## Background
A group of limb-fitting clinics needs a left below-elbow prosthesis with a five-digit hand, for adults who keep their own elbow. They wear it all day at manual work, often far from a charger, so the wearer's own movement must work the hand. The clinics service the arms themselves.

## Goals
- Open at least 55 mm between thumb and fingers.
- Hold a 1 kg object between thumb and first two fingers with the forearm level.
- Leave the elbow its full 0 to 120 degrees, whatever the hand holds.
- Ask no more than 3.5 N m of any joint of the body.
- Turn the wrist 90 degrees each way and hold it against 4 N m.
- Let the wearer fasten the arm and reset its grip with one hand.

## Constraints
- Match the sound arm: 400 ± 10 mm from elbow axis to middle fingertip, 80 ± 5 mm across the knuckles.
- Fit the wearer: the stump, with its sock, is 57 mm wide at the elbow and ends 119 mm from the elbow axis. The upper arm is 68 mm across.
- Stay within 110 mm across the elbow and upper arm, to pass a work jacket's sleeve.
- Weigh no more than 480 g.
- Survive 30 N m against either end of the elbow's travel, 30 N pushed backward on the pad of a straight finger, and 538 N in whatever carries the wearer's effort to the hand.
- Last a million closings in sweat and rain, with rinsing under the tap.
- Volume is 120 a year. Parts and labour should cost no more than €1,600 an arm.
- The maker is a small orthopaedic workshop. Tooling for the whole arm is limited to €3,000, and two technicians do all the assembly.

## Design

## One elbow, two jobs

The elbow must bend freely, and it is also the handiest source of power. The stump ends 119 mm from the elbow axis and the wrist lies at 245 mm, so the drive has 126 mm of forearm.

| Choice | Option | At the brief's limits | Result |
|---|---|---|---|
| Power | Shoulder harness | Grips at any elbow angle, but needs a loop round the far shoulder. A bare cord 10 mm off the elbow axis also changes by 21 mm over 120° | Hard to don with one hand |
| | Elbow bending | 85° on a drum of 10.5 mm radius draws 15.6 mm | Chosen |
| Hinges | One, outside | 30 N m / 16 mm = 1,880 N on one stop | Loses |
| | One each side | 940 N on each stop | Chosen |
| Link to the hand | Plain cord | The elbow stops when the hand meets an object | Fails the 120° |
| | One spring, 2.5 mm wire, 19.5 mm outside | 980 MPa at 290 N | Over half the wire's strength |
| | Two nested springs | 774 and 848 MPa | Chosen |
| Shells | Moulded | Tools for a dozen shells, and every socket differs | Breaks the €3,000 |
| | Printed nylon | No tools | Chosen |

The price of elbow power is that straightening the arm lets go. The brief's lift is with the forearm level, but a worker who then reaches down would drop the load. A one-way catch in the forearm, set and freed by the sound hand, must keep the springs squeezed while the elbow straightens; how the slack main cord then stays on its drums has to be worked out, and the catch adds mass.

## Bending on round a full hand

The main cord draws a ring-shaped block. For the first 35° of flexion the block moves alone; then it pulls the clevis through the two springs. These are preloaded to 106 + 62 = 168 N and give 5.5 N/mm.

If a thick object stops the hand at once, the block still needs 15.6 mm. The dial can take up 3.8 mm and the rear tensioner 0.8 mm, together 20.2 mm of the 22.1 available. The pull is then 168 + 20.2 × 5.5 = 279 N, and the elbow feels 279 × 10.5 mm = 2.9 N m before friction. A drum of 14 mm radius would ask at least 3.9 N m.

I specify wire of 1,750 MPa for the outer spring and 1,900 MPa for the inner, and keep both under half of that on the block's stop. They are wound in opposite hands so that they cannot mesh.

## Hinges beside a living elbow

Each strut turns on an 8 mm steel sleeve in a 4 mm long plain bush. A screw clamps sleeve, ear plate and barrel nut metal to metal, so the nylon ear carries no preload. At 30 N m the bush sees 940 / (8 × 4) = 29 MPa. A solid lug under the strut meets the forearm shell at both ends of travel.

The cord runs in grooves inside the struts. The dial's spool is sunk in a well, so only 5.4 mm of dial stands out. One click takes up 1.5 mm of cord; pulling the dial out releases it.

## A wrist with a cord through it

A hollow 12 mm aluminium spigot turns in the collar, and the hand cord passes through its centre, so turning hardly changes the cord's length. A sprung pin enters one of five holes 45° apart. At 4 N m it carries 4 / 0.015 = 267 N, or 38 MPa shear in its 3 mm nose.

## Sharing the pull among five digits

The hand cord runs round a sheave in the clevis. One end pulls the thumb, the other a carriage with a pivoted bar. The bar's arms of 12 and 24 mm give index and middle finger two thirds of the pull. Once the bar is on its stop, they can take it all. Four rigidly linked fingers would leave an uneven object resting on one of them.

With the forearm level, a thin object sees 168 + 2.7 × 5.5 = 183 N at the clevis, so 46 N in each of the first two finger cords. In the pinch the cord passes 9.4 mm from the knuckle, and the pad is about 68 mm away: 46 × 9.4 / 68 = 6.4 N a finger. The thumb's cord has a 13 mm arm and 92 N, so the thumb is not the weaker side. I estimate a 12 N pinch after friction. Between two silicone faces at a friction of 0.6, that holds 14 N.

Torsion springs reopen every joint. The tips have thinner wire than the knuckles, 0.4 against 0.5 mm, so that they still fold before the pinch.

A 30 N push on a straight middle finger, 70 mm from the knuckle, makes 2.1 N m. A hood across the finger's root takes it about 7 mm from the axle, with 300 N.

## Materials and processes at 120 a year

| Pieces | Material | Process |
|---|---|---|
| Cuff, forearm shell, socket, collar, palm and cover, first segments, thumb | PA12 | Powder-printed, fits reamed, painted |
| End segments, carriage, block, cage, spring seats | PA12 | Powder-printed; bores for bush, rods and spring spacer reamed |
| Fingertip caps | Silicone | Compression moulded |
| Clevis, spigot | Aluminium 6061-T6 | Turned, hard anodised; clevis fork milled |
| Bar plates | Aluminium 6061-T6 | Laser cut, reamed |
| Pivot sleeves, barrel nuts, detent pin and knob | Stainless 303 | Turned |
| Saddles, ear plates | Stainless 304 | Laser cut; saddles folded |
| Sliders | Brass C360 | Sawn, drilled, tapped |
| Sheaves, rollers, joint bushes | Brass C360 | Turned |
| Springs | Stainless wire | Coiled; overtravel pair shot peened |

Printing asks for open cord channels, so that powder can be blown out, and for reamed bores at the main pivots and press fits. Walls are 2.2 mm in the palm and down to 1.8 mm in the forearm, for mass. Plastic bushes, dowels, screws, inserts and ceramic eyelets are bought.

## Cords

The main and hand cords are 1.5 mm braided polyethylene, and the finger loops are 1 mm. On sheaves and rollers each bends to a radius of three diameters. Eyelets keep the hand cords off the nylon in wrist, carriage and palm.

## Assembly and service

Fingers, balancer, collar and spring unit are built on the bench. The springs are pressed to length in a guide sleeve while their screw is tightened. The fingers go over their springs in the palm, and one axle slides through all four. Cage, spring unit and hand enter the forearm by the wrist; the socket enters from the elbow. The cuff goes on last but for the palm cover and the thumb's cap.

To remove the hand, pay out the dial, undo three collar screws, draw the hand out and lift the cord off its block. The caps roll off to reach the finger and thumb tensioners.

## Check against the brief

- **Opening 55 mm:** met, about 65 mm between the caps at their nearest.
- **1 kg pinch:** to be tested; estimated 14 N against 10 N. Cord stretch and friction are uncertain.
- **Elbow 0 to 120°:** met, with 1.9 mm of block travel left at the worst setting.
- **Effort 3.5 N m:** 2.9 N m before friction; friction to be tested.
- **Wrist:** 90° each way met; 4 N m to be tested, once the pressure on the nylon round the detent pin has been worked out.
- **One-handed use:** dial and button-stud strap are meant for it; to be tested with wearers.
- **Sound arm:** met, 402.5 mm long and 81 mm across.
- **Stump and upper arm:** met; the socket is 57 mm wide inside and ends 119 mm from the elbow axis, and the pad is 68 mm across.
- **Sleeve 110 mm:** met, about 99 mm over dial screw and strap stud.
- **Mass 480 g:** missed. I estimate 530 g: hand 183, forearm 262, cuff 85. At least 50 g, and whatever the catch and stronger hinges weigh, must come out, mostly from the forearm as the heaviest part, but not round the elbow's stops, which are weak already; whether the walls beyond them can spare so much and still carry 30 N m must be checked.
- **30 N m on the stops:** likely missed. I expect local yielding at the bush seat and the ear's fillets from about 20 N m, short of your 30. The bush seat must be made longer and the fillets larger, and both worked out again before the test.
- **30 N on a finger:** to be tested; the hood's inner corners may yield locally. The finger should give before the palm, but neither that nor the stress in those corners has been worked out, and both must be.
- **538 N:** to be tested. The finger tensioners are a weak spot, since the cord pulls 3.2 mm beside the screw and bends it. A sum must show that the screw and its nylon seat bear this, or the cord must move closer to the screw.
- **A million closings:** to be tested.
- **Water:** to be tested. Nothing is sealed; the socket drains through a tube, and the foam pad can be replaced.
- **€1,600 and €3,000:** not costed. Printed shells and bought small parts serve both, but the parts, the labour, the moulds for three sizes of cap and the reaming jigs must be priced before release.
- **Two technicians:** assembly time to be tested; jig-reamed fits save hand fitting.

The model that follows has neither the catch for the grip, the lighter forearm nor the stronger hinges yet. All three hold up its release: the catch because a dropped load can injure someone, the forearm because the arm is still heavier than you allow, and the hinges because they may yield below your 30 N m.

design.py (build123d, millimetres) builds the pieces and their assembly, and ends with product, the parts list, where each made piece names the folder of its shop programs. Its other words: bodies: what moves as one, the first standing still; joins: how the copies of a body hold; joints: a tree, each at 0 in the pose drawn; after: joints that move first; holds_by: the pair that keeps a setting, or hand, or load; flexible: thin and springy; stops: copies that meet at the end of a range; couples: gears, screws, belts and cables; followers: pushed along until they touch; springs: their two ends; cables: drawn only; order: each copy with the way it comes from, and how far; show: about six seconds of the product at work; stands: false if it is held, hung or bolted down; mounted: what a wall, door or bench holds; in_place: wound, tied or threaded where it sits; carries: the load of its use; yearly: how many are made in a year; spec: the ratings, loads, sizes and flows of such a product; turn: leaves its place by turning; tools: tool points with their payload. Part 1 of 4:

FILE: design.py
"""Body-powered below-elbow prosthesis, left side. Bending the elbow winds a cord on two drums and closes five sprung digits."""
import functools
import math

from build123d import *


# Each link lies along its X, toward the fingertips; Y points to the little finger's side, Z to the back of the hand.

# ---- Axes
ELBOW_AT = (150, 0, 226.7)
ARM_DROP, ARM_ROLL = 30, 25
ELBOW_BENT, ELBOW_RANGE = 43, 120
ELBOW_FREE, ELBOW_SHUT = 35, 75  # flexion before the cord draws, and at which the empty hand pinches
PEAK_PULL = 538  # newtons in both strands together that the drive must survive; in use the overtravel springs keep the pull under 280
STOP_TORQUE, FINGER_PUSH = 30, 30  # N m on the elbow's stops, and newtons backward on the pad of one straight digit
PALM_AT, HAND_ROLL = 245, 12
WRIST_RANGE, WRIST_STEP = 90, 45  # each way, and from detent to detent
KNUCKLE_AT = 77.5
FINGER_RANGE, THUMB_RANGE = 90, 60
FIRST_LONG, FIRST_SHORT = 37, 34
CAP_USUAL, CAP_LONG, CAP_SMALL = (15.5, 30), (15.5, 35), (13.5, 27)  # diameter, length
# Place across the palm, first segment, cap, and the angles of knuckle and middle joint in the empty grip
FINGERS = {
    "index": (-28.5, FIRST_LONG, CAP_USUAL, 34, 27),
    "middle": (-9, FIRST_LONG, CAP_LONG, 34, 27),
    "ring": (12.5, FIRST_LONG, CAP_USUAL, 40, 32),
    "little": (32, FIRST_SHORT, CAP_SMALL, 40, 32),
}
THUMB_AT, THUMB_OPEN, THUMB_GRIP = (56, -19, -38), 52, 38
THUMB_SHANK = 36
THUMB_GUIDE, THUMB_TRIM_AT = (21, -6.4), 39.5  # its sheave, and the mouth of its tensioner under the cap

# ---- Forearm shell: x, front, back, half width, fullness
FOREARM_ROWS = [(-20, -31, 41, 38.6, 2.3), (15, -31, 41, 38.6, 2.3), (30, -30, 40.5, 38, 2.25), (45, -28.5, 39.5, 36.5, 2.2),
                (90, -25.5, 35, 31.5, 2.1), (135, -24, 30.5, 27.5, 2), (180, -23, 26, 24.5, 2), (225, -21.7, 21.7, 21.7, 2)]
FOREARM_WALL, FOREARM_THIN, THIN_BETWEEN = 2.6, 1.8, (40, 60)  # the full wall at the elbow and along the back, the thin one elsewhere
FOREARM_TRIM = [(46, -36), (41, -28), (30, -22.5), (19, -17.5), (7, -10.5), (1, 1), (2, 13.5), (11, 21), (18, 27), (24, 33), (30, 39.5), (33, 47)]
EAR_D, EAR_IN, EAR_OUT = 29, 30.8, 39
EAR_TOP, EAR_FLOOR = 36, 35.3  # under the drum, and under the ear plate
EAR_ROOT = 30  # the shell is solid down to the ear's inner face within this radius
CORD_R = 10.5  # the main cord's radius on the elbow's drums
FACET_AT, FACET_WAY = (16.5, 20.7, 36.4), (-0.27, 0.72, 0.64)  # the bevel on the rear rim, on both sides
TUBE_D, TUBE_BORE, TUBE_HOLE = 3, 2, 3.3
TUBE_SEAT = ((4, CORD_R, 37.6), (15, CORD_R, 35.6), (26, CORD_R, 33.6))  # cord's mouth, tube's end, end of its seat
TUBE_WAY = [(60, 9, 30.2), (90, 6.5, 26.8), (120, 3.5, 22), (148, 1, 15.5)]
LEDGE_D, LEDGE_L = 33, 6.5  # the spring cage rests on it
HATCH_FROM, HATCH_TO, HATCH_W = 140, 182, 8
STRIP_AT, STRIP_SLOPE, STRIP_L = (40, 39), 5.7, 158
STRIP_ROWS = [(0, 6.5, 2.6), (5, 7.5, 2.7), (25, 7.5, 2.6), (80, 7, 2), (152, 6.5, 1.8), (STRIP_L, 5.5, 1.6)]  # along, half width, height
STRIP_SCREWS, STRIP_SEAT, STRIP_PAD = (6, 16, 150), 1.4, 2
SOCKET_SCREWS = [(39, 53), (54, -93), (39, 127)]  # x, degrees from the outer side toward the back
SHELL_WASHER = (3.2, 7, 0.5)
SCREW_PAD_D, SCREW_PAD = 9, 2.8

# ---- Socket: the stump's room, and the brim that stands out of the shell
STUMP_ROWS = [(-20, -26, 26, 28.4, 2.1), (0, -27, 27.5, 28.4, 2.1), (19, -27, 30.5, 28.4, 2.1), (30, -23.5, 31, 28.2, 2.1), (45, -20, 30.5, 27.2, 2.1),
              (90, -16.5, 25.5, 22.3, 2), (101, -15, 23.3, 20.8, 2)]
STUMP_END, SOCKET_WALL = 18, 2
DRAIN_TUBE, DRAIN_SEAT, DRAIN_GRIP, DRAIN_BOSS = (5, 7, 17), 11.5, 0.2, (10.6, 20)  # leads air and sweat from the socket's tip out through the shell
DRAIN_ANGLE, DRAIN_FALL = 135, 12  # to the back of the inner side, and downhill when the arm hangs
BRIM_ROWS = [(-19, -29.5, 29.5, 31.8, 2.2), (0, -30, 31, 31.8, 2.2), (18, -30.5, 36, 32.5, 2.2), (28, -32, 38.5, 34, 2.2), (36, -31, 39, 35, 2.2), (47, -27, 38, 34, 2.2), (137, -22, 30, 28, 2.2)]
# The brim's edge: degrees from the outer side toward the back, x at the wall's middle, flare. In front it dips for the biceps
SOCKET_TRIM = [(-165, -8, 0.1), (-150, 0, 0.5), (-135, 13, 0.8), (-120, 24, 1), (-105, 30, 1), (-90, 30, 1), (-75, 22, 1), (-60, 11, 1.2), (-45, 2.5, 0.9), (-30, -4, 0.5), (0, -11, 0),
               (30, -9.5, 0.2), (45, -7, 0.3), (60, -2, 0.7), (75, 4, 1.5), (90, 7, 1.8), (105, 4, 1.5), (120, -2, 0.7), (135, -7, 0.3), (150, -9.5, 0.2), (180, -11, 0)]
TRIM_R, TRIM_REACH = 30, (-8, 13)

# ---- Cuff
STRUT_W, STRUT_IN, STRUT_OUT, STRUT_BLEND = 26, 39.5, 45, 8
BAND_AT, BAND_LEAN, BAND_H, BAND_R = (-76, 5.3), 8, 34, 38
EDGE_R, RIM_R = 1.5, 0.9  # rounding of the cuff's edges, and of the rims of shell and socket
BAND_FRONT = -29  # where the wings end, from the band's axis
CUFF_OUTER = [(-125, -31.5, 53.7, 43.5, 2.15), (-76, -38.3, 46.8, 43.5, 2.15), (-55, -41.3, 44, 44.2, 2.5), (-35, -44, 44, 44.9, 4), (-18, -44, 44, STRUT_OUT, 7), (4, -44, 44, STRUT_OUT, 7)]
CUFF_INNER = [(-126, -26.1, 50.7, BAND_R, 2), (-76, -33.1, 43.7, BAND_R, 2), (-68, -34.2, 42.6, BAND_R, 2), (-58, -36, 41.5, 38.6, 2.15), (-35, -39, 40, 39.3, 3.5), (-18, -40, 40, STRUT_IN, 7), (5, -40, 40, STRUT_IN, 7)]
PAD_T, PAD_FROM, PAD_TO, PAD_GAP_AT, PAD_GAP = 4, -41, 17, -125, 6
BINDING_T, BINDING_W = 0.4, 6
STRAP_W, STRAP_T, STRAP_MID = 25, 2, -13.5
STRAP_FROM, STRAP_TURN, STRAP_TO = -16, -90, -184  # degrees round the arm
STRAP_LIFT, STRAP_FLAT = 3.5, 2.5  # on the inner side it climbs onto the cuff in a wider curve
STRAP_HOLES, STRAP_HOLE_D, STRAP_SLIT = (-120, -135, -150, -165), 4, (4.5, 0.6)  # each slit lets the stud's head through
DOME_ANGLE, DOME_D, DOME_H, DOME_POST, DOME_GRIP = -27, 9.5, 2.6, 4, 5
STUD_ANGLE = -165
DIAL_AT, DIAL_D, DIAL_H, DIAL_BOSS_D, DIAL_DISH = (-97, 3), 19.6, 5.4, 22, 11
WELL_D, WELL_DEEP, POST_D, POST_TOP, SPOOL_D = 17, 5.4, 7, -1.4, 10
DIAL_TEETH, TOOTH_H, TOOTH_L, DIAL_LIFT = 24, 0.7, 1.8, 0.9  # a click takes up 1.5 mm of cord
DIAL_CLICKS = (5, 13)  # that the dial can take up and pay out from its setting before its lug meets the stop in the well
DIAL_STOP, DIAL_LUG_R, DIAL_LUG_H = (180, 210), 6.8, 3  # degrees that the stop fills; the cord's turns pass inside both
DIAL_SLEEVE = (2.6, 4, 5.2, 7.2, 0.5)  # bore, foot, shank, flange, flange thickness
DIAL_FLOOR, DIAL_SPRING, DIAL_FREE, DIAL_COILS = 0.2, (6.8, 0.6, 4.2), 5.4, 2
DEAD_TURNS, ANCHOR_R, ANCHOR_Z = 2.5, 6.7, 2  # the turns on the spool leave a fifth of the pull to the knot
HORN_AT, HORN_WAY, HORN_L = (-63, 47.9, -2.6), (-16, 11, 3), 19.5
HORN_ROWS = [(0, 4.9, 5.6, 2.4), (8, 4.5, 5.4, 2.5), (15, 3.8, 4.9, 2.6), (HORN_L, 2.7, 2.9, 2)]  # along, half thickness, half width, fullness
SLIDER_W, SLIDER_T, SLIDER_L, SLIDER_AT, SLIDER_ROOM = 6, 4, 12.4, 1.1, 15  # set in the middle of its 3 mm
SLIDER_HOLE, SLIDER_EYE, SLIDER_EYE_AT = 1.8, 4.4, 4.2  # the cord comes in through the hole, and its knot lies within the eye
MAIN_CHANNEL_D, BAND_GROOVE_R = 2.6, 41.7
BAND_GROOVE = [(14, 182), (2, 179), (-6, 165), (-4, 143), (6, 126), (14, 114), (15.5, 105)]  # along the band, degrees round it
APRON, APRON_R, APRON_ANGLE = [(-4, 24), (19.5, -2), (19.5, -14), (7, -21), (-4, -21)], (38.7, 45), 118  # carries that groove to the horn
LOCK_SPRING, LOCK_FREE, LOCK_COILS = (3.8, 0.35, 4.3), 7, 4  # keeps a tensioner's screw seated and set

# ---- Elbow hinge
BOSS_D, BOSS_IN, BOSS_OUT, BOSS_RING = 26.4, 39.3, 45.4, (10.7, 0.5)
DRUM_IN, GROOVE_Z, GROOVE_R, DRUM_ROOM = 36.4, 37.7, 1.6, 12.2
LUG_R, LUG_FROM, LUG_TO, LUG_FILLET, LUG_WEB = 21, 171, 202, 1.5, 155  # the stop lug lies under the strut, beside the cord
LUG_RIB = (34, 2.5)  # it runs out up the strut as a rib: length from the axis, half width at its end
STOP_R, STOP_LEAN, STOP_FILLET = 16, 20, 3  # the straight arm stops on a spur of the ear, whose flank leans and is filleted like a gear tooth's
SPUR_TIP, SPUR_BACK, RIM_TO = 4, [(19.5, 58), (15.2, 110), (16.6, 131), (18.4, 148), (19.7, 160)], 115  # its back runs out into the shell's rim: radius, degrees
PIVOT_D, PIVOT_BORE, PIVOT_HEAD, PIVOT_SINK, PIVOT_PLAY = 7.96, 4.2, (13, 2), 9.2, 0.2
PILOT_D, PILOT_SEAT, PILOT_DEEP = 5.97, 6, 1.3  # the sleeve's pilot passes the ear plate and stands in the barrel nut
EAR_PLATE = (6.2, 16, 0.8)  # the screw clamps sleeve, plate and nut metal to metal; the ear is shut in between plate and nut
BARREL_SEAT, BARREL_D, BARREL_L, BARREL_HEX, BARREL_HEAD = 9, 9.06, 4.5, 14, 1
ELBOW_BUSH = (8, 10, 4)  # shut in between the thrust washer and the sleeve's head
THRUST_WASHER = (8.4, 16, 0.5)
HINGE_CAP_D, HINGE_CAP_T, HINGE_CAP_H, HINGE_CAP_PLAY = 17, 1.2, 4.5, 0.2
HINGE_CAP_BARB, BARB_AT, PRY_NOTCH = 0.7, (0.1, 1.3, 1.7, 2.3), (0.9, 3)  # the barb's lead-in, land and 50 degree back
MAIN_CORD_D, DIGIT_CORD_D, CHANNEL_D = 1.5, 1, 2

# ---- Wrist
COLLAR_D, COLLAR_L, RING_T, FLUTES, FLUTE_D = 43, 20, 1.5, 20, 1.6
RING_D, RING_BORE, COLLAR_FACE = 41.5, 35.5, -1
FLANGE_D, FLANGE_T, FLANGE_SUNK = 34.5, 3, 2.5
SPIGOT_D, SPIGOT_BORE, SPIGOT_END = 11.96, 9.6, -17.5
CIRCLIP_GROOVE, CIRCLIP_SLOT, CIRCLIP = 11.5, 1.1, (1, 1.8, 3.3, 3.4, 3.3, 1.7)  # DIN 471 12 x 1: thickness, back, lugs' height and width, gap, holes
BORE_MOUTH = 0.3
WRIST_EYELET, CORD_EYELET, GLUE_GAP = (5, 10, 6, 5), (2, 5, 5, 4), 0.1  # polished ceramic, wherever a hand cord slides: bore, outside, length, radius of the lead
WRIST_BUSH = (12, 14, 12, 20, 1)
COLLAR_WELL, COLLAR_FLOOR = 27, -12.2
COLLAR_POCKETS, COLLAR_WALL = [(-90, -35), (-25, 30), (40, 94), (130, 164), (200, 222)], 2.2  # degrees from and to
SKIRT_D, SKIRT_L = 37, 14
WRIST_WASHER = (12, 18, 0.5)
WAVE_WASHER = (12.5, 18, 0.8)
FLANGE_SCREW_R, FLANGE_SCREWS, STOP_PIN_ANGLE = 10.5, (60, 180, 270), 120  # the third insert keeps clear of a guide rod's bore
COLLAR_SCREW_R, COLLAR_SCREWS = 21.7, (100, 170, 240)  # flush in the shell's inner side: the hand comes off from outside
DETENT_R, DETENT_ANGLE, DETENT_SEAT, DETENT_BORE, DETENT_TRAVEL = 15, 240, 3.1, 5, 3  # a sprung pin locks the wrist in one of five holes
DETENT_PIN, DETENT_NOSE = (4.92, 9), (3, 2.8, 0.5)  # diameter, length, chamfer
KNOB_AT, KNOB_THREAD, KNOB_RELIEF, KNOB_NECK, KNOB_HEAD = -5.5, 4.6, (1.9, 1.3), (3.4, 4.4), (7, 2.4)
DETENT_SPRING, DETENT_FREE, DETENT_COILS = (4.5, 0.45, 7), 10, 5  # outside, wire, fitted length
DOWEL_D, DOWEL_L, DOWEL_HOLE, STOP_PIN_AT = 4, 12, 3.97, -6.5

# ---- Palm: x, thumb's side, little finger's side, palm, back, fullness, ridges, ball of the thumb
PALM_ROWS = [(0, -21.3, 21.3, -21.3, 21.3, 2, 0, 0), (10, -23.5, 26, -20, 20, 2.1, 0, 1), (20, -26, 31, -19, 18, 2.3, 0.4, 4), (30, -30, 35.5, -18, 15.5, 2.6, 1.5, 7),
             (40, -34, 39, -17.5, 13, 2.9, 2.6, 7.5), (52, -37.5, 41.5, -16.5, 10.5, 3.4, 3.6, 3), (62, -38.5, 42.5, -14, 9, 4, 4.4, 0.5),
             (69, -38.5, 42, -11.5, 7.5, 4.5, 4.4, 0), (72, -38, 41, -9.5, 6.2, 4.5, 3.9, 0), (73.5, -36.5, 39.5, -7.8, 5, 4.5, 3.2, 0)]
BONES, BONE_WIDTH = (-0.76, -0.27, 0.27, 0.76), 0.18  # the ridges, as shares of the half width
PALM_WALL, ROOM_FROM, ROOM_TO = 2.2, 11.5, 62.5
COVER_FROM, COVER_TO, COVER_Z, COVER_SEAT, COVER_BOSS_D = 9, 62, -7, 2.5, 8.4
COVER_SCREWS = [(22, -21), (14.5, 20), (54, -31.5), (54, 35.5)]
THUMB_ROOT_ROWS = [(-53, -22, -2, 0.5, 22.5, 2), (-42, -24, 5, -8, 24, 2.1), (-30, -21, 9.5, -14, 21.7, 2.2), (-18, -15, 11, -16, 16.2, 2.4), (-8, -10.5, 10, -12.5, 10.8, 3.1), (-4, -9.2, 9.2, -10, 8.4, 3.6)]
THUMB_BLEND = 5
THUMB_HOLLOW = (-43, -14)  # the ball of the thumb is hollow from and to
FINGER_LEAD, THUMB_LEAD = -9.6, (-12.5, 0, -13.2)  # the eyelets hold the cords far from the pivots, for a firm grip
THUMB_RELIEF, WRIST_RELIEF = ((-11, 0, -12.5), (0, 0, -8.2)), ((8.5, -1.4, -1.7), (13, -4.5, -6))  # grooves that keep the thumb's cord off the nylon
EYELET_BOSS, EYELET_LIP = 8, 1.2

# ---- Overtravel unit, in the forearm. The main cord draws the block; after its free travel this pulls the clevis through two nested, preloaded springs,
# which are rigid up to 168 N and then give 5.5 N/mm: the elbow bends fully whatever the hand holds and however the dial is set, with 280 N and 3 N m at most
OVER_SPRING, OVER_FREE, OVER_COILS, OVER_SCREW = (19.5, 2.3, 62.5), 94.5, 14.5, 70  # high-strength wire, wound right-hand, shot peened and preset
INNER_SPRING, INNER_FREE, INNER_COILS = (14, 1.7, 58.5), 87, 18  # the same, wound left-hand so that the two cannot mesh
OVER_SPACER = (4.1, 5)  # bore and outside of the tube that the spring's screw is tightened on
RESERVE = 6.5  # stroke that the block has left at full flexion; the dial can use 3.8 of it and the horn 0.8
SEAT_D, SEAT_T, SEAT_STEP_D, SEAT_PILOT, SEAT_SUNK = 19.9, 2, 14.4, (10, 18), 3
CLEVIS_D, CLEVIS_L, CLEVIS_EDGE, CLEVIS_THREAD, SHEAVE_AT, SHEAVE_PIN = 12, 20, 0.5, (4, 0.7), 15, 10
SHEAVE_SIZE, ROLLER_SIZE, WHEEL_GROOVE = (4.1, 7.5, 9, 3.2), (2.1, 5, 5.6, 2.4), 1.5  # bore, groove, rim, width: each bends its cord to three diameters
BLOCK_D, BLOCK_L, BOLLARD_R, BOLLARD_TURN, BOLLARD_AT = 23.4, 12.5, 10.7, 7, 9.5
KEEPER_SPRING, KEEPER_FREE, KEEPER_COILS = (15, 0.8, 7), 16.5, 3.5  # keeps the main cord on its drums in the free travel
CAGE_FROM, CAGE_WALL, CAGE_PLAY, CAGE_EAR = 127, 1.2, 0.3, (16, 3.5)
CAGE_LUGS, CAGE_SEAT, CAGE_WINDOW, TUBE_APART = (170, 180), 7, 14, 13.5

# ---- Balancer. The hand cord runs round the clevis's sheave: one end draws the carriage with the fingers' bar, the other the thumb.
# A stop knot in the thumb's end takes the carriage along, so that the tips meet; if the thumb lands first, the fingers go on closing
TRACK_YAW, TRACK_DIP = -12, 6
ROD_D, ROD_BORE, ROD_Y, ROD_Z, ROD_FROM, ROD_L = 3, 3.3, 4.2, 8.7, 2.1, 65
CARRIAGE_SHUT, CARRIAGE_TRAVEL, CARRIAGE_W, CARRIAGE_MID, CARRIAGE_LOW, CARRIAGE_HIGH, CARRIAGE_WALL = 16.5, 17, 23, 1, -6, 12, 4
THUMB_EYE, FORK_MOUTH = (-3, -8.7), (22, -10, -0.7)  # where the thumb's end passes the carriage, and where the index finger's cord leaves its fork
BAR_AHEAD, BAR_ASIDE, BAR_NOSE, BAR_T, BAR_PLAY, BAR_SWING = 10.5, 7.5, 8, 1.5, 0.3, (-10, 3)
BAR_ARMS, BAR_HUB, BAR_END = (-12, 24), 5, 4  # arms: index and middle; ring and little
BAR_SPACER = (4.1, 6, 2.8)

# ---- Digit joints. The knuckles share one axle, which slides out, and the thumb has a like joint on a pressed pin; the second joints have a pin in a bush, both pressed flush
ROOT_W, KNUCKLE_W, KNUCKLE_GAP, KNUCKLE_R, KNUCKLE_FILLET = 17.6, 11.5, 12.1, 5, 1.2
HOOD, HOOD_ANGLE, HOOD_WINDOW = 5.5, 127, (6.8, 7.4)  # the hood lies over the knuckle, shows its springs through a window, and stops the straight digit with its whole width
THUMB_PIN, THUMB_HOLE = (4, 18), 3.96
CHEEK_R, CHEEK_EDGE, FORK_GAP, WINDOW = 6, 0.7, 10.7, 3.5
NECK_W, WEB_T, WEB_R, POCKET_W, TIP_POCKET_W = 8.9, 1.2, 4.2, 2.85, 2.2
SPRING_CORE, TIP_CORE = (4.2, 6.3, 2.7), (4.2, 6.3, 2)  # a tip's core also backs the webs while the bush is pressed in
NECK_L, NECK_TOP, NECK_LOW = 8, 5, -6.8
JOINT_PLAY, LEAD_IN = 0.4, 0.3
PIN_D, PIN_L, PIN_HOLE = 2.5, 16, 2.46
BUSH_D, BUSH_BORE, BUSH_L, BUSH_HOLE, BUSH_NOSE = 4.05, 2.57, 10, 4, 0.6
AXLE_D, AXLE_HOLE, AXLE_NOSE, AXLE_CENTRE, AXLE_LUG = 4, 4.1, 0.7, 1.6, 1.6
AXLE_CLIP, AXLE_SLOT = (3.2, 7, 0.6), 0.7  # DIN 6799 3.2
GUIDE_D, GUIDE_L, GUIDE_HOLE, ROOT_GUIDE = 2, 10, 1.95, (15.5, -4.2)  # the pin of each finger's roller
KNOT_D, KNOT_AT = 4.5, 10
# Each finger loop has a tensioner with 9 mm of travel, under the cap of the index and of the ring finger
TRIM_SLIDER, TRIM_SLIDER_Z, TRIM_SCREW_Z, TRIM_CORD_Z, TRIM_HOLE = (7, 5, 4), 0.3, 1.5, -1.7, 1.2  # height, width, length; the knot lies on its face, beside the spring
TRIM_ROOM, TRIM_SEAT, TRIM_THREAD, TRIM_SCREW = (11, 29), 31.5, 3, 20  # the cord pulls beside the screw, which so works in bending
TRIM_SPRING, TRIM_FREE, TRIM_COILS = (4.1, 0.35, 11), 15.5, 8  # as set, 6 mm can be taken up and 3 let out
TIP_WEB, TIP_LEAD = 3, (2.9, 0, -3)  # the cord passes 4.5 mm from the second joint, under half its arm at the knuckle: a pinch does not buckle
COIL_R, WIRE_D, COIL_Y, TIP_COIL_Y = 3.75, 0.5, (WEB_T + POCKET_W) / 2, (WEB_T + TIP_POCKET_W) / 2
KNUCKLE_COIL, TIP_COIL = (WIRE_D, 0.52, 4), (0.4, 0.42, 3)  # wire, pitch, turns
LEG_L, LEG_DIVE, COIL_SET, KNUCKLE_PRELOAD, TIP_PRELOAD = 6, 15, 4, 56, 56
SADDLE_T, SADDLE_R, SADDLE_IN, SADDLE_BACK, SADDLE_END = 0.5, 0.5, 9, 1.5, 7.8
CAP_TAPER, CAP_LIP = 0.3, 1.2
CAP_WALL, BEADS, BEAD_R, BEAD_H = 2, (3.5, 16), 1.2, 0.6

# ---- Screws: head diameter, head height, key
BUTTON = {2.5: (4.7, 1.4, 1.5), 3: (5.7, 1.65, 2), 4: (7.6, 2.2, 2.5)}
CHEESE = {2.5: (4.5, 2.5, 2), 4: (7, 4, 3)}
SUNK = {3: (6.72, 1.86, 2), 4: (8.96, 2.48, 2.5)}
CLEAR, TAP_DRILL, COUNTERSINK, HEAD_SUNK = {2.5: 2.9, 3: 3.4}, {2.5: 2.05, 3: 2.5, 4: 3.3}, 6.9, 0.09

# ---- The drive, worked out
PER_DEGREE = math.radians(CORD_R)
GRIP_TRAVEL = (ELBOW_RANGE - ELBOW_FREE) * PER_DEGREE
DRAWN = (ELBOW_BENT - ELBOW_FREE) * PER_DEGREE
PINCH_TRAVEL = (ELBOW_SHUT - ELBOW_FREE) * PER_DEGREE
CLOSED = DRAWN / PINCH_TRAVEL
BAR_AT = (CARRIAGE_WALL + BAR_AHEAD, BAR_ASIDE)
CARRIAGE_L = BAR_AT[0] + BAR_NOSE
CARRIAGE_OPEN = CARRIAGE_SHUT + CARRIAGE_TRAVEL
BAR_H = BAR_SPACER[2] + 2 * BAR_T
FOREARM_END = PALM_AT - COLLAR_L
FLANGE_FACE = FLANGE_SUNK - FLANGE_T
DETENT_HOLES = range(DETENT_ANGLE - WRIST_RANGE, DETENT_ANGLE + WRIST_RANGE + 1, WRIST_STEP)
WASHER_AT = COLLAR_FLOOR - WRIST_BUSH[4]
CIRCLIP_AT = WASHER_AT - 2 * WRIST_WASHER[2] - WAVE_WASHER[2] - CIRCLIP[0]
CLEVIS_OPEN = PALM_AT + SPIGOT_END - CLEVIS_L
CAGE_STEP, CAGE_TO, CAGE_EARS_AT = CLEVIS_OPEN - GRIP_TRAVEL - RESERVE, PALM_AT + SPIGOT_END - 0.6, FOREARM_END - SKIRT_L - CAGE_EAR[1]
FINGER_Y = [finger[0] for finger in FINGERS.values()]
AXLE_FROM, AXLE_L = FINGER_Y[0] - ROOT_W / 2, FINGER_Y[3] - FINGER_Y[0] + ROOT_W
AXLE_MID = AXLE_FROM + AXLE_L / 2
AXLE_GROOVE = (AXLE_L - AXLE_LUG - AXLE_SLOT) / 2 - 0.1  # from each end to the middle of a groove
DIAL_TURN = [-DIAL_CLICKS[0] * 360 / DIAL_TEETH, DIAL_CLICKS[1] * 360 / DIAL_TEETH]
CAP_FLOOR = BOSS_OUT - HINGE_CAP_H
JOURNAL_FROM, JOURNAL_TO = EAR_FLOOR + EAR_PLATE[2], CAP_FLOOR + PIVOT_PLAY
SPACER_L, SPACER_HOLE = OVER_SPRING[2] + 2 * SEAT_T - SEAT_SUNK, OVER_SPACER[1] + CAGE_PLAY
CLEVIS_SLOT, CLEVIS_FLOOR = SHEAVE_SIZE[3] + JOINT_PLAY, SHEAVE_AT - SHEAVE_SIZE[1] / 2 - MAIN_CORD_D - CAGE_PLAY
SEAT_STEP = (OVER_SPRING[2] - INNER_SPRING[2]) / 2
PILOT_L = EAR_PLATE[2] + PILOT_DEEP - 0.1
SLEEVE_TOP = DIAL_FLOOR + DIAL_SPRING[2] + DIAL_SLEEVE[4]
UP = (Align.CENTER, Align.CENTER, Align.MIN)
DOWN = (Align.CENTER, Align.CENTER, Align.MAX)


# ---------------------------------------------------------------- Places and sections
def point(frame, *at):
    return (frame * Pos(*at)).position


def way(frame, *along):
    return (point(frame, *along) - frame.position).normalized()


def polar(r, degrees):
    return r * math.cos(math.radians(degrees)), r * math.sin(math.radians(degrees))


def axial(x, r=0, degrees=0, toward=1):
    """A place on a circle round X, counted from Z toward Y, with its own Z along X."""
    return Rot(-degrees, 0, 0) * Pos(x, 0, r) * Rot(0, 90 * toward, 0)


def radial(x, r, degrees):
    """The same place, with its own Z pointing outward."""
    return Rot(-degrees, 0, 0) * Pos(x, 0, r)


def row_at(rows, x):
    """The row at x, on curves through the given rows that never overshoot them."""
    rates = [[(v - u) / (b[0] - a[0]) for u, v in zip(a, b)] for a, b in zip(rows, rows[1:])]
    slopes = [rates[0], *([2 * p * q / (p + q) if p * q > 0 else 0 for p, q in zip(a, b)] for a, b in zip(rates, rates[1:])), rates[-1]]
    k = sum(x > r[0] for r in rows[1:-1])
    h = rows[k + 1][0] - rows[k][0]
    t = (x - rows[k][0]) / h
    return [(1 + 2 * t) * (1 - t) ** 2 * a + t * (1 - t) ** 2 * h * p + t * t * (3 - 2 * t) * b + t * t * (t - 1) * h * q
            for a, b, p, q in zip(rows[k], rows[k + 1], slopes[k], slopes[k + 1])]


def spread(rows, count, start=None, end=None):
    start, end = rows[0][0] if start is None else start, rows[-1][0] if end is None else end
    return [row_at(rows, start + (end - start) * k / (count - 1)) for k in range(count)]


def limb(rows, grow=0.0):
    """Rows of a body that is alike on its outer and inner side, grown all round."""
    return [(x, y0 - grow, y1 + grow, -half - grow, half + grow, n) for x, y0, y1, half, n in rows]


def rim_point(degrees, x, y0, y1, z0, z1, n, ridge=0.0, ball=0.0):
    """A point of a section. n = 2 is an ellipse; ridge raises the four bones of the hand's back, ball the pads of its palm."""
    c, s = polar(1, degrees)
    r = (abs(c) ** n + abs(s) ** n) ** (-1 / n)
    u, v = r * s, r * c
    z = (z0 + z1) / 2 + v * (z1 - z0) / 2
    if v > 0:
        z += ridge * v * v * sum(math.exp(-(abs((u - bone) / BONE_WIDTH) ** 2.5)) for bone in BONES)
    else:
        z -= ball * v * v * (math.exp(-(((u + 0.55) / 0.4) ** 2)) + 0.4 * math.exp(-(((u - 0.65) / 0.35) ** 2)))
    return Vector(x, (y0 + y1) / 2 + u * (y1 - y0) / 2, z)


def sculpted(rows, points=24):
    """A smooth solid lofted through the sections of these rows."""
    rims = [Edge.make_spline([rim_point(195 + 360 * k / points, *row) for k in range(points)], periodic=True, parameters=list(range(points + 1))) for row in rows]
    return Solid.make_loft([Wire([rim]) for rim in rims])


def cut_edges(part):
    """Where a sculpted face meets a cut."""
    cuts = [edge for face in part.faces().filter_by(GeomType.BSPLINE, reverse=True) for edge in face.edges()]
    return ShapeList(edge for face in part.faces().filter_by(GeomType.BSPLINE) for edge in face.edges() if edge in cuts)


def channel(d, *through):
    """A round passage through these points."""
    with BuildPart() as passage:
        for a, b in zip(through, through[1:]):
            with BuildSketch(Plane(origin=a, z_dir=Vector(b) - Vector(a))):
                Circle(d / 2)
            extrude(amount=(Vector(b) - Vector(a)).length)
        for corner in through[1:-1]:
            with Locations(Pos(corner) * Rot(20, 30, 0)):
                Sphere(d / 2 + 0.1)
    return passage.part


def sector(r, start, end):
    with BuildSketch() as wedge:
        with BuildLine():
            arc = CenterArc((0, 0), r, start, end - start)
            Polyline(arc @ 1, (0, 0), arc @ 0)
        make_face()
    return wedge.sketch


def on_forearm(x, degrees):
    """A screw's seat on the forearm shell, square to its surface."""
    spot = lambda dx, da: rim_point(degrees + da, *limb([row_at(FOREARM_ROWS, x + dx)])[0])
    return Location(Plane(origin=spot(0, 0), z_dir=(spot(1, 0) - spot(-1, 0)).cross(spot(0, 1) - spot(0, -1)))) * Pos(0, 0, -0.12)


def sided(at, side):
    return at[0], at[1], side * at[2]


ARM = Pos(*ELBOW_AT) * Rot(0, -ARM_DROP, 180) * Rot(ARM_ROLL - 90, 0, 0)
CUFF = ARM * Rot(0, 0, ELBOW_BENT)
WRIST = Pos(PALM_AT, 0, 0) * Rot(HAND_ROLL, 0, 0)
HAND = ARM * WRIST
SIDES = (Location(), Rot(180, 0, 0))  # the outer and the inner hinge
BAND = Pos(*BAND_AT) * Rot(0, 0, -BAND_LEAN)
DIAL = Pos(*DIAL_AT, STRUT_OUT)
HORN = Location(Plane(origin=HORN_AT, x_dir=Vector(HORN_WAY).cross(Vector(0, 0, -1)).cross(Vector(HORN_WAY)), z_dir=HORN_WAY))
DOME = BAND * radial(STRAP_MID, BAND_R + DOME_GRIP, DOME_ANGLE)
STUD = BAND * Pos(0, STRAP_LIFT, -STRAP_FLAT) * radial(STRAP_MID, BAND_R + STRAP_LIFT - 0.2, STUD_ANGLE)
STRIP = Pos(*STRIP_AT) * Rot(0, 0, -STRIP_SLOPE) * Rot(-90, 0, 0)
STRIP_SEATS = [STRIP * Pos(x, 0, STRIP_SEAT) for x in STRIP_SCREWS]
SHELL_SEATS = [on_forearm(*at) for at in SOCKET_SCREWS]
SOCKET_BOSSES = [seat * Pos(0, 0, -SCREW_PAD) for seat in SHELL_SEATS] + [seat * Pos(0, 0, -STRIP_SEAT - STRIP_PAD) for seat in STRIP_SEATS[:2]]
THUMB = Pos(*THUMB_AT) * Rot(0, THUMB_OPEN, 0) * Rot(180, 0, 0)
TRACK = Rot(0, 0, TRACK_YAW) * Rot(0, TRACK_DIP, 0)
RODS = [TRACK * Pos(0, y, 0) * axial(ROD_FROM + y * math.tan(math.radians(TRACK_YAW)), ROD_Z) for y in (-ROD_Y, ROD_Y)]
DRAIN = Pos(STUMP_ROWS[-1][0] + STUMP_END - 0.5, sum(STUMP_ROWS[-1][1:3]) / 2) * radial(0, 0, DRAIN_ANGLE) * Rot(0, DRAIN_FALL, 0)
# Each eyelet's Z points the way that it is pushed in
WRIST_EYE = axial(FLANGE_SUNK + WRIST_EYELET[2] / 2)
FINGER_EYES = [Pos(0, y, FINGER_LEAD) * axial(ROOM_TO + CORD_EYELET[2] / 2) for y in FINGER_Y]
LUG_EYE = Pos(0, *THUMB_EYE) * axial(EYELET_LIP + CORD_EYELET[2] / 2, toward=-1)
THUMB_RUN = (point(THUMB, *THUMB_LEAD) - point(TRACK, CARRIAGE_OPEN, *THUMB_EYE)).normalized()
COVER_EYE = Location(Plane(origin=point(THUMB, *THUMB_LEAD), z_dir=THUMB_RUN + way(THUMB, 1, 0, 0.3)))
COLLAR_SEATS = [radial(FOREARM_END - SKIRT_L / 2, COLLAR_SCREW_R, a) for a in COLLAR_SCREWS]
COLLAR_INSERTS = [radial(-COLLAR_L - SKIRT_L / 2, SKIRT_D / 2 - 0.15, a + HAND_ROLL) for a in COLLAR_SCREWS]
ACROSS = Rot(-90, 0, 0)  # lays a pin's axis along Y
BACK = Rot(0, 0, 180)
THUMB_TRIM = axial(THUMB_TRIM_AT)
STRUT_CORD = (*polar(CORD_R, 98), GROOVE_Z)  # from here the cord runs straight up each strut
STRUT_CORD_ENDS = {1: point(DIAL, 0, -(SPOOL_D + MAIN_CORD_D) / 2, 1.3 - WELL_DEEP), -1: (BAND * radial(BAND_GROOVE[0][0], BAND_GROOVE_R, BAND_GROOVE[0][1])).position}


# ---------------------------------------------------------------- Cuff
def make_cuff():
    corner = lambda x, y: tuple(point(BAND, x, y, 0))[:2]
    root = lambda y: (BAND_AT[0] + (y - BAND_AT[1]) * math.tan(math.radians(BAND_LEAN)), y)
    with BuildPart() as cuff:
        add(sculpted(limb(spread(CUFF_OUTER, 14)), 48))
        with BuildSketch() as outline:  # band and struts, from the side
            Polygon((0, STRUT_W / 2), root(STRUT_W / 2), corner(0, 60), corner(-BAND_H, 60), corner(-BAND_H, BAND_FRONT), corner(0, BAND_FRONT), root(-STRUT_W / 2), (0, -STRUT_W / 2), align=None)
            for at, r in ((root(STRUT_W / 2), STRUT_BLEND), (root(-STRUT_W / 2), STRUT_BLEND - 1), (corner(-BAND_H, BAND_FRONT), 6), (corner(0, BAND_FRONT), 2)):
                fillet(outline.vertices().sort_by_distance((*at, 0))[0], r)
        extrude(amount=60, both=True, mode=Mode.INTERSECT)
        fillet(cut_edges(cuff.part).filter_by(lambda edge: edge.center().X < -1), EDGE_R)
        add(sculpted(limb(spread(CUFF_INNER, 18)), 48), mode=Mode.SUBTRACT)
        add([hinge_boss(), hinge_boss().mirror(Plane.XY)])
        with Locations(*SIDES):
            add(hinge_bore(), mode=Mode.SUBTRACT)
        with Locations(DIAL):  # the dial's toothed boss, with the spool's well and post
            Cylinder(DIAL_BOSS_D / 2, WELL_DEEP + 0.8, align=DOWN)
            add(face_teeth(0))
            Cylinder(WELL_D / 2, 2 * WELL_DEEP, mode=Mode.SUBTRACT)
            with Locations((0, 0, POST_TOP)):
                Cylinder(POST_D / 2, WELL_DEEP + POST_TOP, align=DOWN)
                add(insert_hole(2.5, 4, 0.4), mode=Mode.SUBTRACT)
        with BuildSketch(Plane(DIAL).offset(-LEAD_IN)):  # the dial's stop
            add(ring_sector(DIAL_LUG_R, WELL_D / 2 + 1 - DIAL_LUG_R, *DIAL_STOP))
        extrude(amount=-WELL_DEEP)
        with BuildSketch(Plane.XY.offset(HORN_AT[2] + 1)):  # the horn and its web
            Polygon((-66, 43.6), (-66, 48.4), (-75, 53.6), (-81, 46), (-71, 43.8), align=None)
        extrude(amount=2.5, both=True)
        add(sculpted([(x, -thick, thick, -wide, wide, n) for x, thick, wide, n in spread(HORN_ROWS, 9)]).moved(HORN * Rot(0, -90, 0)))
        add(apron().moved(BAND))
        add(conduit(MAIN_CHANNEL_D, band_cord()), mode=Mode.SUBTRACT)
        add(band_slit(), mode=Mode.SUBTRACT)
        add(tensioner_room(SLIDER_L).moved(HORN), mode=Mode.SUBTRACT)
        for sign, end in STRUT_CORD_ENDS.items():
            add(strut_groove(Vector(sided(STRUT_CORD, sign)), end, sign), mode=Mode.SUBTRACT)
        with BuildSketch(Plane(BAND * Location(Plane.YZ.offset(STRAP_MID)))):  # the strap's pocket under the outer wing, and its ramp on the inner one
            add(sector(BAND_R + STRAP_T, 90 - STRAP_FROM - 0.5, 160))
            with Locations((STRAP_LIFT, -STRAP_FLAT)):
                add(ring_sector(BAND_R + STRAP_LIFT, 10, 200, 262))
        extrude(amount=STRAP_W / 2 + 0.2, both=True, mode=Mode.SUBTRACT)
        with Locations(DOME):
            Cylinder(DOME_POST / 2 + 0.15, 2 * DOME_GRIP, mode=Mode.SUBTRACT)
            Cylinder(DOME_D / 2 + 0.2, 3, align=UP, mode=Mode.SUBTRACT)
        with Locations(STUD):
            Cylinder(3, 3, align=UP, mode=Mode.SUBTRACT)
            add(insert_hole(3, 3, 0.6), mode=Mode.SUBTRACT)
    return cuff.part


def strut_groove(start, end, sign):
    """The cord's straight way up a strut: past the stop lug, along an open groove in the inner face, and under a short bridge"""
    length, along = (end - start).length, (end - start).normalized()
    with BuildPart() as groove:
        with Locations(Plane(origin=start, x_dir=along.cross(Vector(0, 0, -sign)).cross(along), z_dir=along)):
            with Locations((0, 0, 4)):
                Cylinder(MAIN_CHANNEL_D / 2 - 0.1, length - 3, align=UP)
            with Locations((0, 0, LUG_R)):
                Box(5, CHANNEL_D, length - LUG_R - 10, align=(Align.MIN, Align.CENTER, Align.MIN))
    return groove.part


def apron():
    with BuildPart() as plate:
        with BuildSketch(Plane.YZ.offset(APRON[0][0] - 1)):
            add(ring_sector(APRON_R[0], APRON_R[1] - APRON_R[0], 45 - APRON_ANGLE, 135 - APRON_ANGLE))
        extrude(amount=BAND_H, dir=(1, 0, 0))
        with BuildSketch(Plane(radial(0, 0, APRON_ANGLE))) as outline:
            Polygon(*APRON[::-1], align=None)
            fillet(outline.vertices().group_by(Axis.X)[-1], 7)
            fillet(outline.vertices().group_by(Axis.X)[0], 2)
        extrude(amount=2 * BAND_R, mode=Mode.INTERSECT)
        fillet(plate.faces().sort_by(SortBy.AREA)[-2:].edges(), RIM_R)
        with Locations(BAND.inverse() * HORN * Pos(SLIDER_W / 2 + JOINT_PLAY, 0, -JOINT_PLAY)):  # clear of the slider's way in
            Box(BAND_H, BAND_H, BAND_H, align=(Align.MAX, Align.CENTER, Align.MAX), mode=Mode.SUBTRACT)
    return plate.part


def band_cord():
    """The main cord's way from the inner strut round the band, and in a bow to the horn's mouth."""
    on_band = [(BAND * radial(x, BAND_GROOVE_R, a)).position for x, a in BAND_GROOVE]
    return Edge.make_spline([*on_band, point(HORN, SLIDER_W / 2 - MAIN_CHANNEL_D / 2 - 0.2, 0, -4)], tangents=[(on_band[0] - Vector(sided(STRUT_CORD, -1))).normalized(), way(HORN, -0.3, 0, 1)], scale=False)


def band_slit():
    """Lays that way open from outside, up to its last bend: the powder is blasted out and the cord is laid in"""
    line = band_cord()
    with BuildPart() as slit:
        for k in range(23):
            at, along = line @ (0.005 + k / 26), line % (0.005 + k / 26)
            outward = at - point(BAND, (at - BAND.position).dot(way(BAND, 1, 0, 0)), 0, 0)
            with BuildSketch(Plane(origin=at, x_dir=along.cross(outward).cross(along), z_dir=along)):
                Rectangle(5, CHANNEL_D, align=(Align.MIN, Align.CENTER))
        loft()
    return slit.part


def tensioner_room(lead):
    """For a tensioner's slider, spring and screw, along Z from its mouth, with the way by which the slider comes in."""
    with BuildPart() as room:
        with Locations((0, 0, SLIDER_ROOM)):
            Box(SLIDER_W + JOINT_PLAY, SLIDER_T + JOINT_PLAY, SLIDER_ROOM + lead, align=DOWN)
        Cylinder(LOCK_SPRING[0] / 2 + 0.15, SLIDER_AT + SLIDER_L + LOCK_SPRING[2], align=UP)
        Cylinder(CLEAR[2.5] / 2, HORN_L + 1, align=UP)
    return room.part


def conduit(d, line):
    with BuildPart() as tube:
        with BuildSketch(Plane(origin=line @ 0, z_dir=line % 0)):
            Circle(d / 2)
        sweep(path=line)
    return tube.part


def ring_sector(r, thick, start, end):
    with BuildSketch() as band:
        add(sector(r + thick, start, end))
        Circle(r, mode=Mode.SUBTRACT)
    return band.sketch

def hinge_boss():
    floor = CORD_R - MAIN_CORD_D / 2
    with BuildPart() as boss:
        with Locations((0, 0, BOSS_IN)):
            Cylinder(BOSS_D / 2, BOSS_OUT - BOSS_IN, align=UP)
        fillet(boss.edges().sort_by(Axis.Z)[-1], EDGE_R)
        with BuildSketch(Plane.XZ):  # the drum
            with Locations((0, DRUM_IN)):
                Rectangle(CORD_R, BOSS_IN - DRUM_IN, align=Align.MIN)
            with Locations((floor + GROOVE_R, GROOVE_Z)):
                Circle(GROOVE_R, mode=Mode.SUBTRACT)
        revolve(axis=Axis.Z)
        add(stop_lug())
    return boss.part


def stop_lug():
    """A solid wedge under the strut, webbed to the drum, with a rib behind it and a fillet under both its faces"""
    (end, half), inner, root = LUG_RIB, DRUM_ROOM + JOINT_PLAY, STRUT_IN + 0.2
    with BuildPart() as lug:
        with BuildSketch(Plane.XY.offset(EAR_IN)):
            Polygon(on_flank(-8), on_flank(LUG_R - STOP_R), (-end, half), (-end, -half), polar(LUG_R, LUG_TO), polar(8, LUG_TO), align=None)
        extrude(amount=root - EAR_IN)
        with Locations((-end / 2, 0, root)):
            Box(end + STRUT_W, STRUT_W, 1, align=UP)
        fillet(lug.faces().filter_by(Axis.Z).sort_by(Axis.Z)[1].inner_wires()[0].edges(), LUG_FILLET)
        with BuildSketch(Plane.XZ) as side:
            Polygon((CORD_R, EAR_IN), (LUG_R + 2, EAR_IN), (end - 1, root), (end - 1, root + 0.5), (CORD_R, root + 0.5), align=None)
            fillet(side.vertices().sort_by_distance((LUG_R + 2, EAR_IN, 0))[0], 3)
        revolve(axis=Axis.Z, mode=Mode.INTERSECT)
        with BuildSketch(Plane.XY.offset(EAR_IN)):  # clear of the ear and its fillets
            Circle(LUG_R - 2)
            add(lug_way(inner, LUG_TO), mode=Mode.SUBTRACT)
        extrude(amount=DRUM_IN - EAR_IN, mode=Mode.SUBTRACT)
        with BuildSketch(Plane.XY.offset(DRUM_IN)):
            add(sector(STOP_R, LUG_WEB, LUG_TO))
        extrude(amount=root - DRUM_IN)
        split(bisect_by=Plane.XY.offset(root - 0.05), keep=Keep.BOTTOM)
    return lug.part


def on_flank(along):
    """A place on the leaning stop face, from its middle outward."""
    (x, y), (dx, dy) = polar(STOP_R, LUG_FROM), polar(along, LUG_FROM - STOP_LEAN)
    return x + dx, y + dy


def lug_way(inner, end):
    """From the spur's flank to a radial face, outside a radius."""
    with BuildSketch() as room:
        add(sector(EAR_ROOT + 6, LUG_TO - 5, end))
        Polygon((0, 0), on_flank(-8), on_flank(STOP_R), polar(EAR_ROOT, LUG_TO - 5), align=None)
        Circle(inner, mode=Mode.SUBTRACT)
        for at, r in ((on_flank(-4), STOP_FILLET), (polar(inner, end), LUG_FILLET)):
            fillet(room.vertices().sort_by_distance((*at, 0))[0], r + DRUM_ROOM - inner)
    return room.sketch


def hinge_bore():
    """Seats for the thrust washer, the bush and the cap, with the groove that the cap snaps into."""
    seat, cap, floor = ELBOW_BUSH[1] / 2, HINGE_CAP_D / 2 + HINGE_CAP_PLAY, CAP_FLOOR
    washer, face = THRUST_WASHER[1] / 2 + 0.3, JOURNAL_FROM + THRUST_WASHER[2] + PIVOT_PLAY / 2
    with BuildPart() as bore:
        with BuildSketch(Plane.XZ):
            Polygon((0, DRUM_IN - 1), (washer, DRUM_IN - 1), (washer, face), (seat, face), (seat, floor - LEAD_IN), (seat + LEAD_IN, floor), (cap + HINGE_CAP_BARB, floor),
                    (cap + HINGE_CAP_BARB, floor + BARB_AT[2] - HINGE_CAP_PLAY), (cap, floor + BARB_AT[3] - HINGE_CAP_PLAY), (cap, BOSS_OUT - 0.8), (cap + 0.8, BOSS_OUT), (cap + 0.8, BOSS_OUT + 1), (0, BOSS_OUT + 1), align=None)
            with Locations((BOSS_RING[0], BOSS_OUT + 0.15)):  # the ring line round the cap
                Circle(BOSS_RING[1])
        revolve(axis=Axis.Z)
    return bore.part


def face_teeth(over):
    """The dial's ratchet: upright flanks hold the cord's pull, and ramps let it be wound clockwise."""
    with BuildPart() as tooth:
        with BuildSketch(Plane.YZ.offset(WELL_D / 2 - 0.2)):
            Polygon((-TOOTH_L / 2, -0.1), (TOOTH_L / 2, -0.1), (-TOOTH_L / 2, TOOTH_H), align=None)
        extrude(amount=1.5 + over)
    with BuildPart() as teeth:
        with PolarLocations(0, DIAL_TEETH, 180 / DIAL_TEETH):
            add(tooth.part)
    return teeth.part


def insert_hole(d, length, spare=1.0):
    with BuildPart() as hole:
        Cylinder((d + 1) / 2, length + spare, align=DOWN)
    return hole.part


def make_dial():
    """Turned by hand to wind the cord in, and pulled out against its spring to let it go."""
    well = DIAL_SLEEVE[3] / 2 + 0.2
    with BuildPart() as dial:
        Cylinder(DIAL_D / 2, DIAL_H, align=UP)
        fillet(dial.edges().sort_by(Axis.Z)[-1], 1.8)
        with Locations((0, 0, DIAL_H)):
            Cone(well - 0.2, DIAL_DISH / 2, 0.6, align=DOWN, mode=Mode.SUBTRACT)
        Cylinder(SPOOL_D / 2, WELL_DEEP - LEAD_IN, align=DOWN)
        with Locations((0, 0, POST_TOP + JOINT_PLAY)):
            Cylinder(POST_D / 2 + 0.2, WELL_DEEP, align=DOWN, mode=Mode.SUBTRACT)
        Cylinder(DIAL_SLEEVE[1] / 2 + 0.2, 2 * DIAL_H, mode=Mode.SUBTRACT)
        with Locations((0, 0, DIAL_FLOOR)):
            Cylinder(well, DIAL_H, align=UP, mode=Mode.SUBTRACT)
        add(face_teeth(1), mode=Mode.SUBTRACT)
        with BuildSketch():  # the lug that ends its turn both ways
            add(ring_sector(DIAL_LUG_R, WELL_D / 2 - LEAD_IN - DIAL_LUG_R, DIAL_STOP[1] - DIAL_TURN[0], DIAL_STOP[0] + 360 - DIAL_TURN[1]))
        extrude(amount=-DIAL_LUG_H)
        with Locations(polar(ANCHOR_R, 50), polar(ANCHOR_R, 130)):  # the cord rises into one pocket, passes the wall and is knotted in the other
            Cylinder(ANCHOR_Z, 2 * ANCHOR_Z, align=UP, mode=Mode.SUBTRACT)
        with Locations((0, ANCHOR_R - 1, ANCHOR_Z)):
            Cylinder(SLIDER_HOLE / 2, SPOOL_D - 2, rotation=(0, 90, 0), mode=Mode.SUBTRACT)
    return dial.part


def make_dial_sleeve():
    """Clamped on the post by the dial's screw. Its flange holds the spring, and its shoulder ends the dial's lift."""
    bore, foot, shank, flange, thick = DIAL_SLEEVE
    with BuildPart() as sleeve:
        Cylinder(flange / 2, thick, align=UP)
        Cylinder(shank / 2, SLEEVE_TOP - DIAL_FLOOR - DIAL_LIFT, align=UP)
        Cylinder(foot / 2, SLEEVE_TOP - POST_TOP, align=UP)
        Hole(bore / 2)
    return sleeve.part


def make_tensioner_slider():
    with BuildPart() as slider:
        Box(SLIDER_W, SLIDER_T, SLIDER_L, align=UP)
        with Locations(SIDES[1]):
            CounterSinkHole(SLIDER_HOLE / 2, SLIDER_HOLE / 2 + LEAD_IN, SLIDER_EYE_AT, 90)
        with Locations((0, 0, SLIDER_EYE_AT)):
            Cylinder(SLIDER_EYE / 2, SLIDER_T, rotation=(90, 0, 0), mode=Mode.SUBTRACT)
            Cylinder(2.5 / 2, SLIDER_L, align=UP, mode=Mode.SUBTRACT)
    return slider.part


def make_cuff_pad():
    with BuildPart() as pad:
        with BuildSketch(Plane.YZ.offset(PAD_FROM)):
            add(ring_sector(BAND_R - PAD_T, PAD_T, 90 + PAD_GAP / 2, 450 - PAD_GAP / 2))
        extrude(amount=PAD_TO - PAD_FROM, dir=(1, 0, 0))
    return pad.part


def make_pad_binding():
    with BuildPart() as binding:
        with BuildSketch(Plane(Rot(90 + PAD_GAP / 2, 0, 0))) as fold:
            with Locations((1 - BINDING_W / 2, BAND_R - PAD_T / 2)):
                Rectangle(BINDING_W, PAD_T + 2 * BINDING_T)
            fillet(fold.vertices().group_by(Axis.X)[-1], 1.6)
            with Locations((-BINDING_W / 2, BAND_R - PAD_T / 2)):
                Rectangle(BINDING_W, PAD_T, mode=Mode.SUBTRACT)
        revolve(axis=Axis.X, revolution_arc=360 - PAD_GAP)
    return binding.part


def make_strap():
    with BuildPart() as strap:
        with BuildSketch(Plane.YZ):
            add(ring_sector(BAND_R, STRAP_T, 90 - STRAP_FROM, 90 - STRAP_TURN))
            with Locations((-BAND_R, 0)):
                Rectangle(STRAP_T, STRAP_FLAT, align=Align.MAX)
            with Locations((STRAP_LIFT, -STRAP_FLAT)):
                add(ring_sector(BAND_R + STRAP_LIFT, STRAP_T, 90 - STRAP_TURN, 90 - STRAP_TO))
        extrude(amount=STRAP_W / 2, both=True)
        with Locations(radial(0, BAND_R, DOME_ANGLE)):
            Cylinder(STRAP_HOLE_D / 2, 3 * STRAP_T, mode=Mode.SUBTRACT)
        with Locations(*(Pos(0, STRAP_LIFT, -STRAP_FLAT) * radial(0, BAND_R + STRAP_LIFT, a) for a in STRAP_HOLES)):
            Cylinder(STRAP_HOLE_D / 2, 3 * STRAP_T, mode=Mode.SUBTRACT)
            Box(STRAP_SLIT[1], STRAP_SLIT[0], 3 * STRAP_T, align=(Align.CENTER, Align.MIN, Align.CENTER), mode=Mode.SUBTRACT)
    return strap.part


# ---------------------------------------------------------------- Elbow
def make_barrel_nut():
    with BuildPart() as nut:
        with BuildSketch():
            RegularPolygon(BARREL_HEX / 2, 6, major_radius=False)
        extrude(amount=BARREL_HEAD)
        Cylinder(BARREL_D / 2, BARREL_L, align=UP)
        chamfer(nut.edges().sort_by(Axis.Z)[-1], LEAD_IN)
        with Locations((0, 0, BARREL_L)):
            CounterBoreHole(4 / 2, PILOT_SEAT / 2, PILOT_DEEP)
    return nut.part


def make_pivot_sleeve():
    """The elbow's journal. It goes in from outside, and its head keeps the strut on."""
    with BuildPart() as sleeve:
        Cylinder(PIVOT_HEAD[0] / 2, PIVOT_HEAD[1], align=DOWN)
        Cylinder(PIVOT_D / 2, JOURNAL_TO - JOURNAL_FROM, align=UP)
        Cylinder(PILOT_D / 2, JOURNAL_TO - JOURNAL_FROM + PILOT_L, align=UP)
        chamfer(sleeve.edges().sort_by(Axis.Z)[-1], LEAD_IN)
        with Locations(Pos(0, 0, -PIVOT_HEAD[1]) * SIDES[1]):
            CounterSinkHole(PIVOT_BORE / 2, PIVOT_SINK / 2, counter_sink_angle=90)
    return sleeve.part


def make_ear_plate():
    return make_ring(*EAR_PLATE)


def make_hinge_cap():
    r, arm, slit = HINGE_CAP_D / 2, 50, 0.8
    with BuildPart() as cap:
        Cylinder(r, HINGE_CAP_H, align=UP)
        fillet(cap.edges().sort_by(Axis.Z)[-1], 0.6)
        Cylinder(r - 1, HINGE_CAP_H - HINGE_CAP_T, align=UP, mode=Mode.SUBTRACT)
        for start in (10, 130, 250):  # three snap arms that lie round the skirt
            with BuildSketch(Plane.XY.offset(HINGE_CAP_H - HINGE_CAP_T - slit)):
                add(sector(r + 1, start, start + arm))
            extrude(amount=slit, mode=Mode.SUBTRACT)
            with BuildSketch():
                add(sector(r + 1, start + arm, start + arm + 8))
            extrude(amount=HINGE_CAP_H - HINGE_CAP_T, mode=Mode.SUBTRACT)
            with BuildSketch(Plane(Rot(0, 0, start + arm - 16) * Rot(90, 0, 0))):
                Polygon((r - 0.5, BARB_AT[0]), *zip((r, r + HINGE_CAP_BARB, r + HINGE_CAP_BARB, r), BARB_AT), (r - 0.5, BARB_AT[3]), align=None)
            revolve(axis=Axis.Z, revolution_arc=15)
        with Locations(Rot(0, 0, 180) * Pos(r, 0, HINGE_CAP_H)):  # a blade goes in here to lift the cap
            Box(2 * PRY_NOTCH[0], PRY_NOTCH[1], HINGE_CAP_T + slit / 2, align=DOWN, mode=Mode.SUBTRACT)
    return cap.part


# ---------------------------------------------------------------- Forearm
def shell_side():
    """All that lies beyond the shell's trim line, from the side."""
    with BuildSketch() as side:
        with BuildLine():
            Spline(*FOREARM_TRIM)
            Polyline(FOREARM_TRIM[-1], (PALM_AT, FOREARM_TRIM[-1][1]), (PALM_AT, FOREARM_TRIM[0][1]), FOREARM_TRIM[0])
        make_face()
    return side.sketch


def forearm_room():
    """The shell's hollow, less its screw pads and the ears' roots."""
    rows = []
    for x, front, back, half, n in spread(FOREARM_ROWS, 17, -21, FOREARM_END - SKIRT_L - LEDGE_L):
        wall = FOREARM_WALL + (FOREARM_THIN - FOREARM_WALL) * min(max((x - THIN_BETWEEN[0]) / (THIN_BETWEEN[1] - THIN_BETWEEN[0]), 0), 1)
        rows.append((x, front + wall, back - FOREARM_WALL, half - wall, n))
    with BuildPart() as room:
        add(sculpted(limb(rows)))
        with Locations(*SOCKET_BOSSES, STRIP_SEATS[2] * Pos(0, 0, -8)):
            Cylinder(SCREW_PAD_D / 2, 9, align=UP, mode=Mode.SUBTRACT)
        with Locations(*(side * Pos(0, 0, EAR_IN) * BACK for side in SIDES)):
            Cylinder(EAR_ROOT, EAR_OUT - EAR_IN, align=UP, mode=Mode.SUBTRACT)
    return room.part
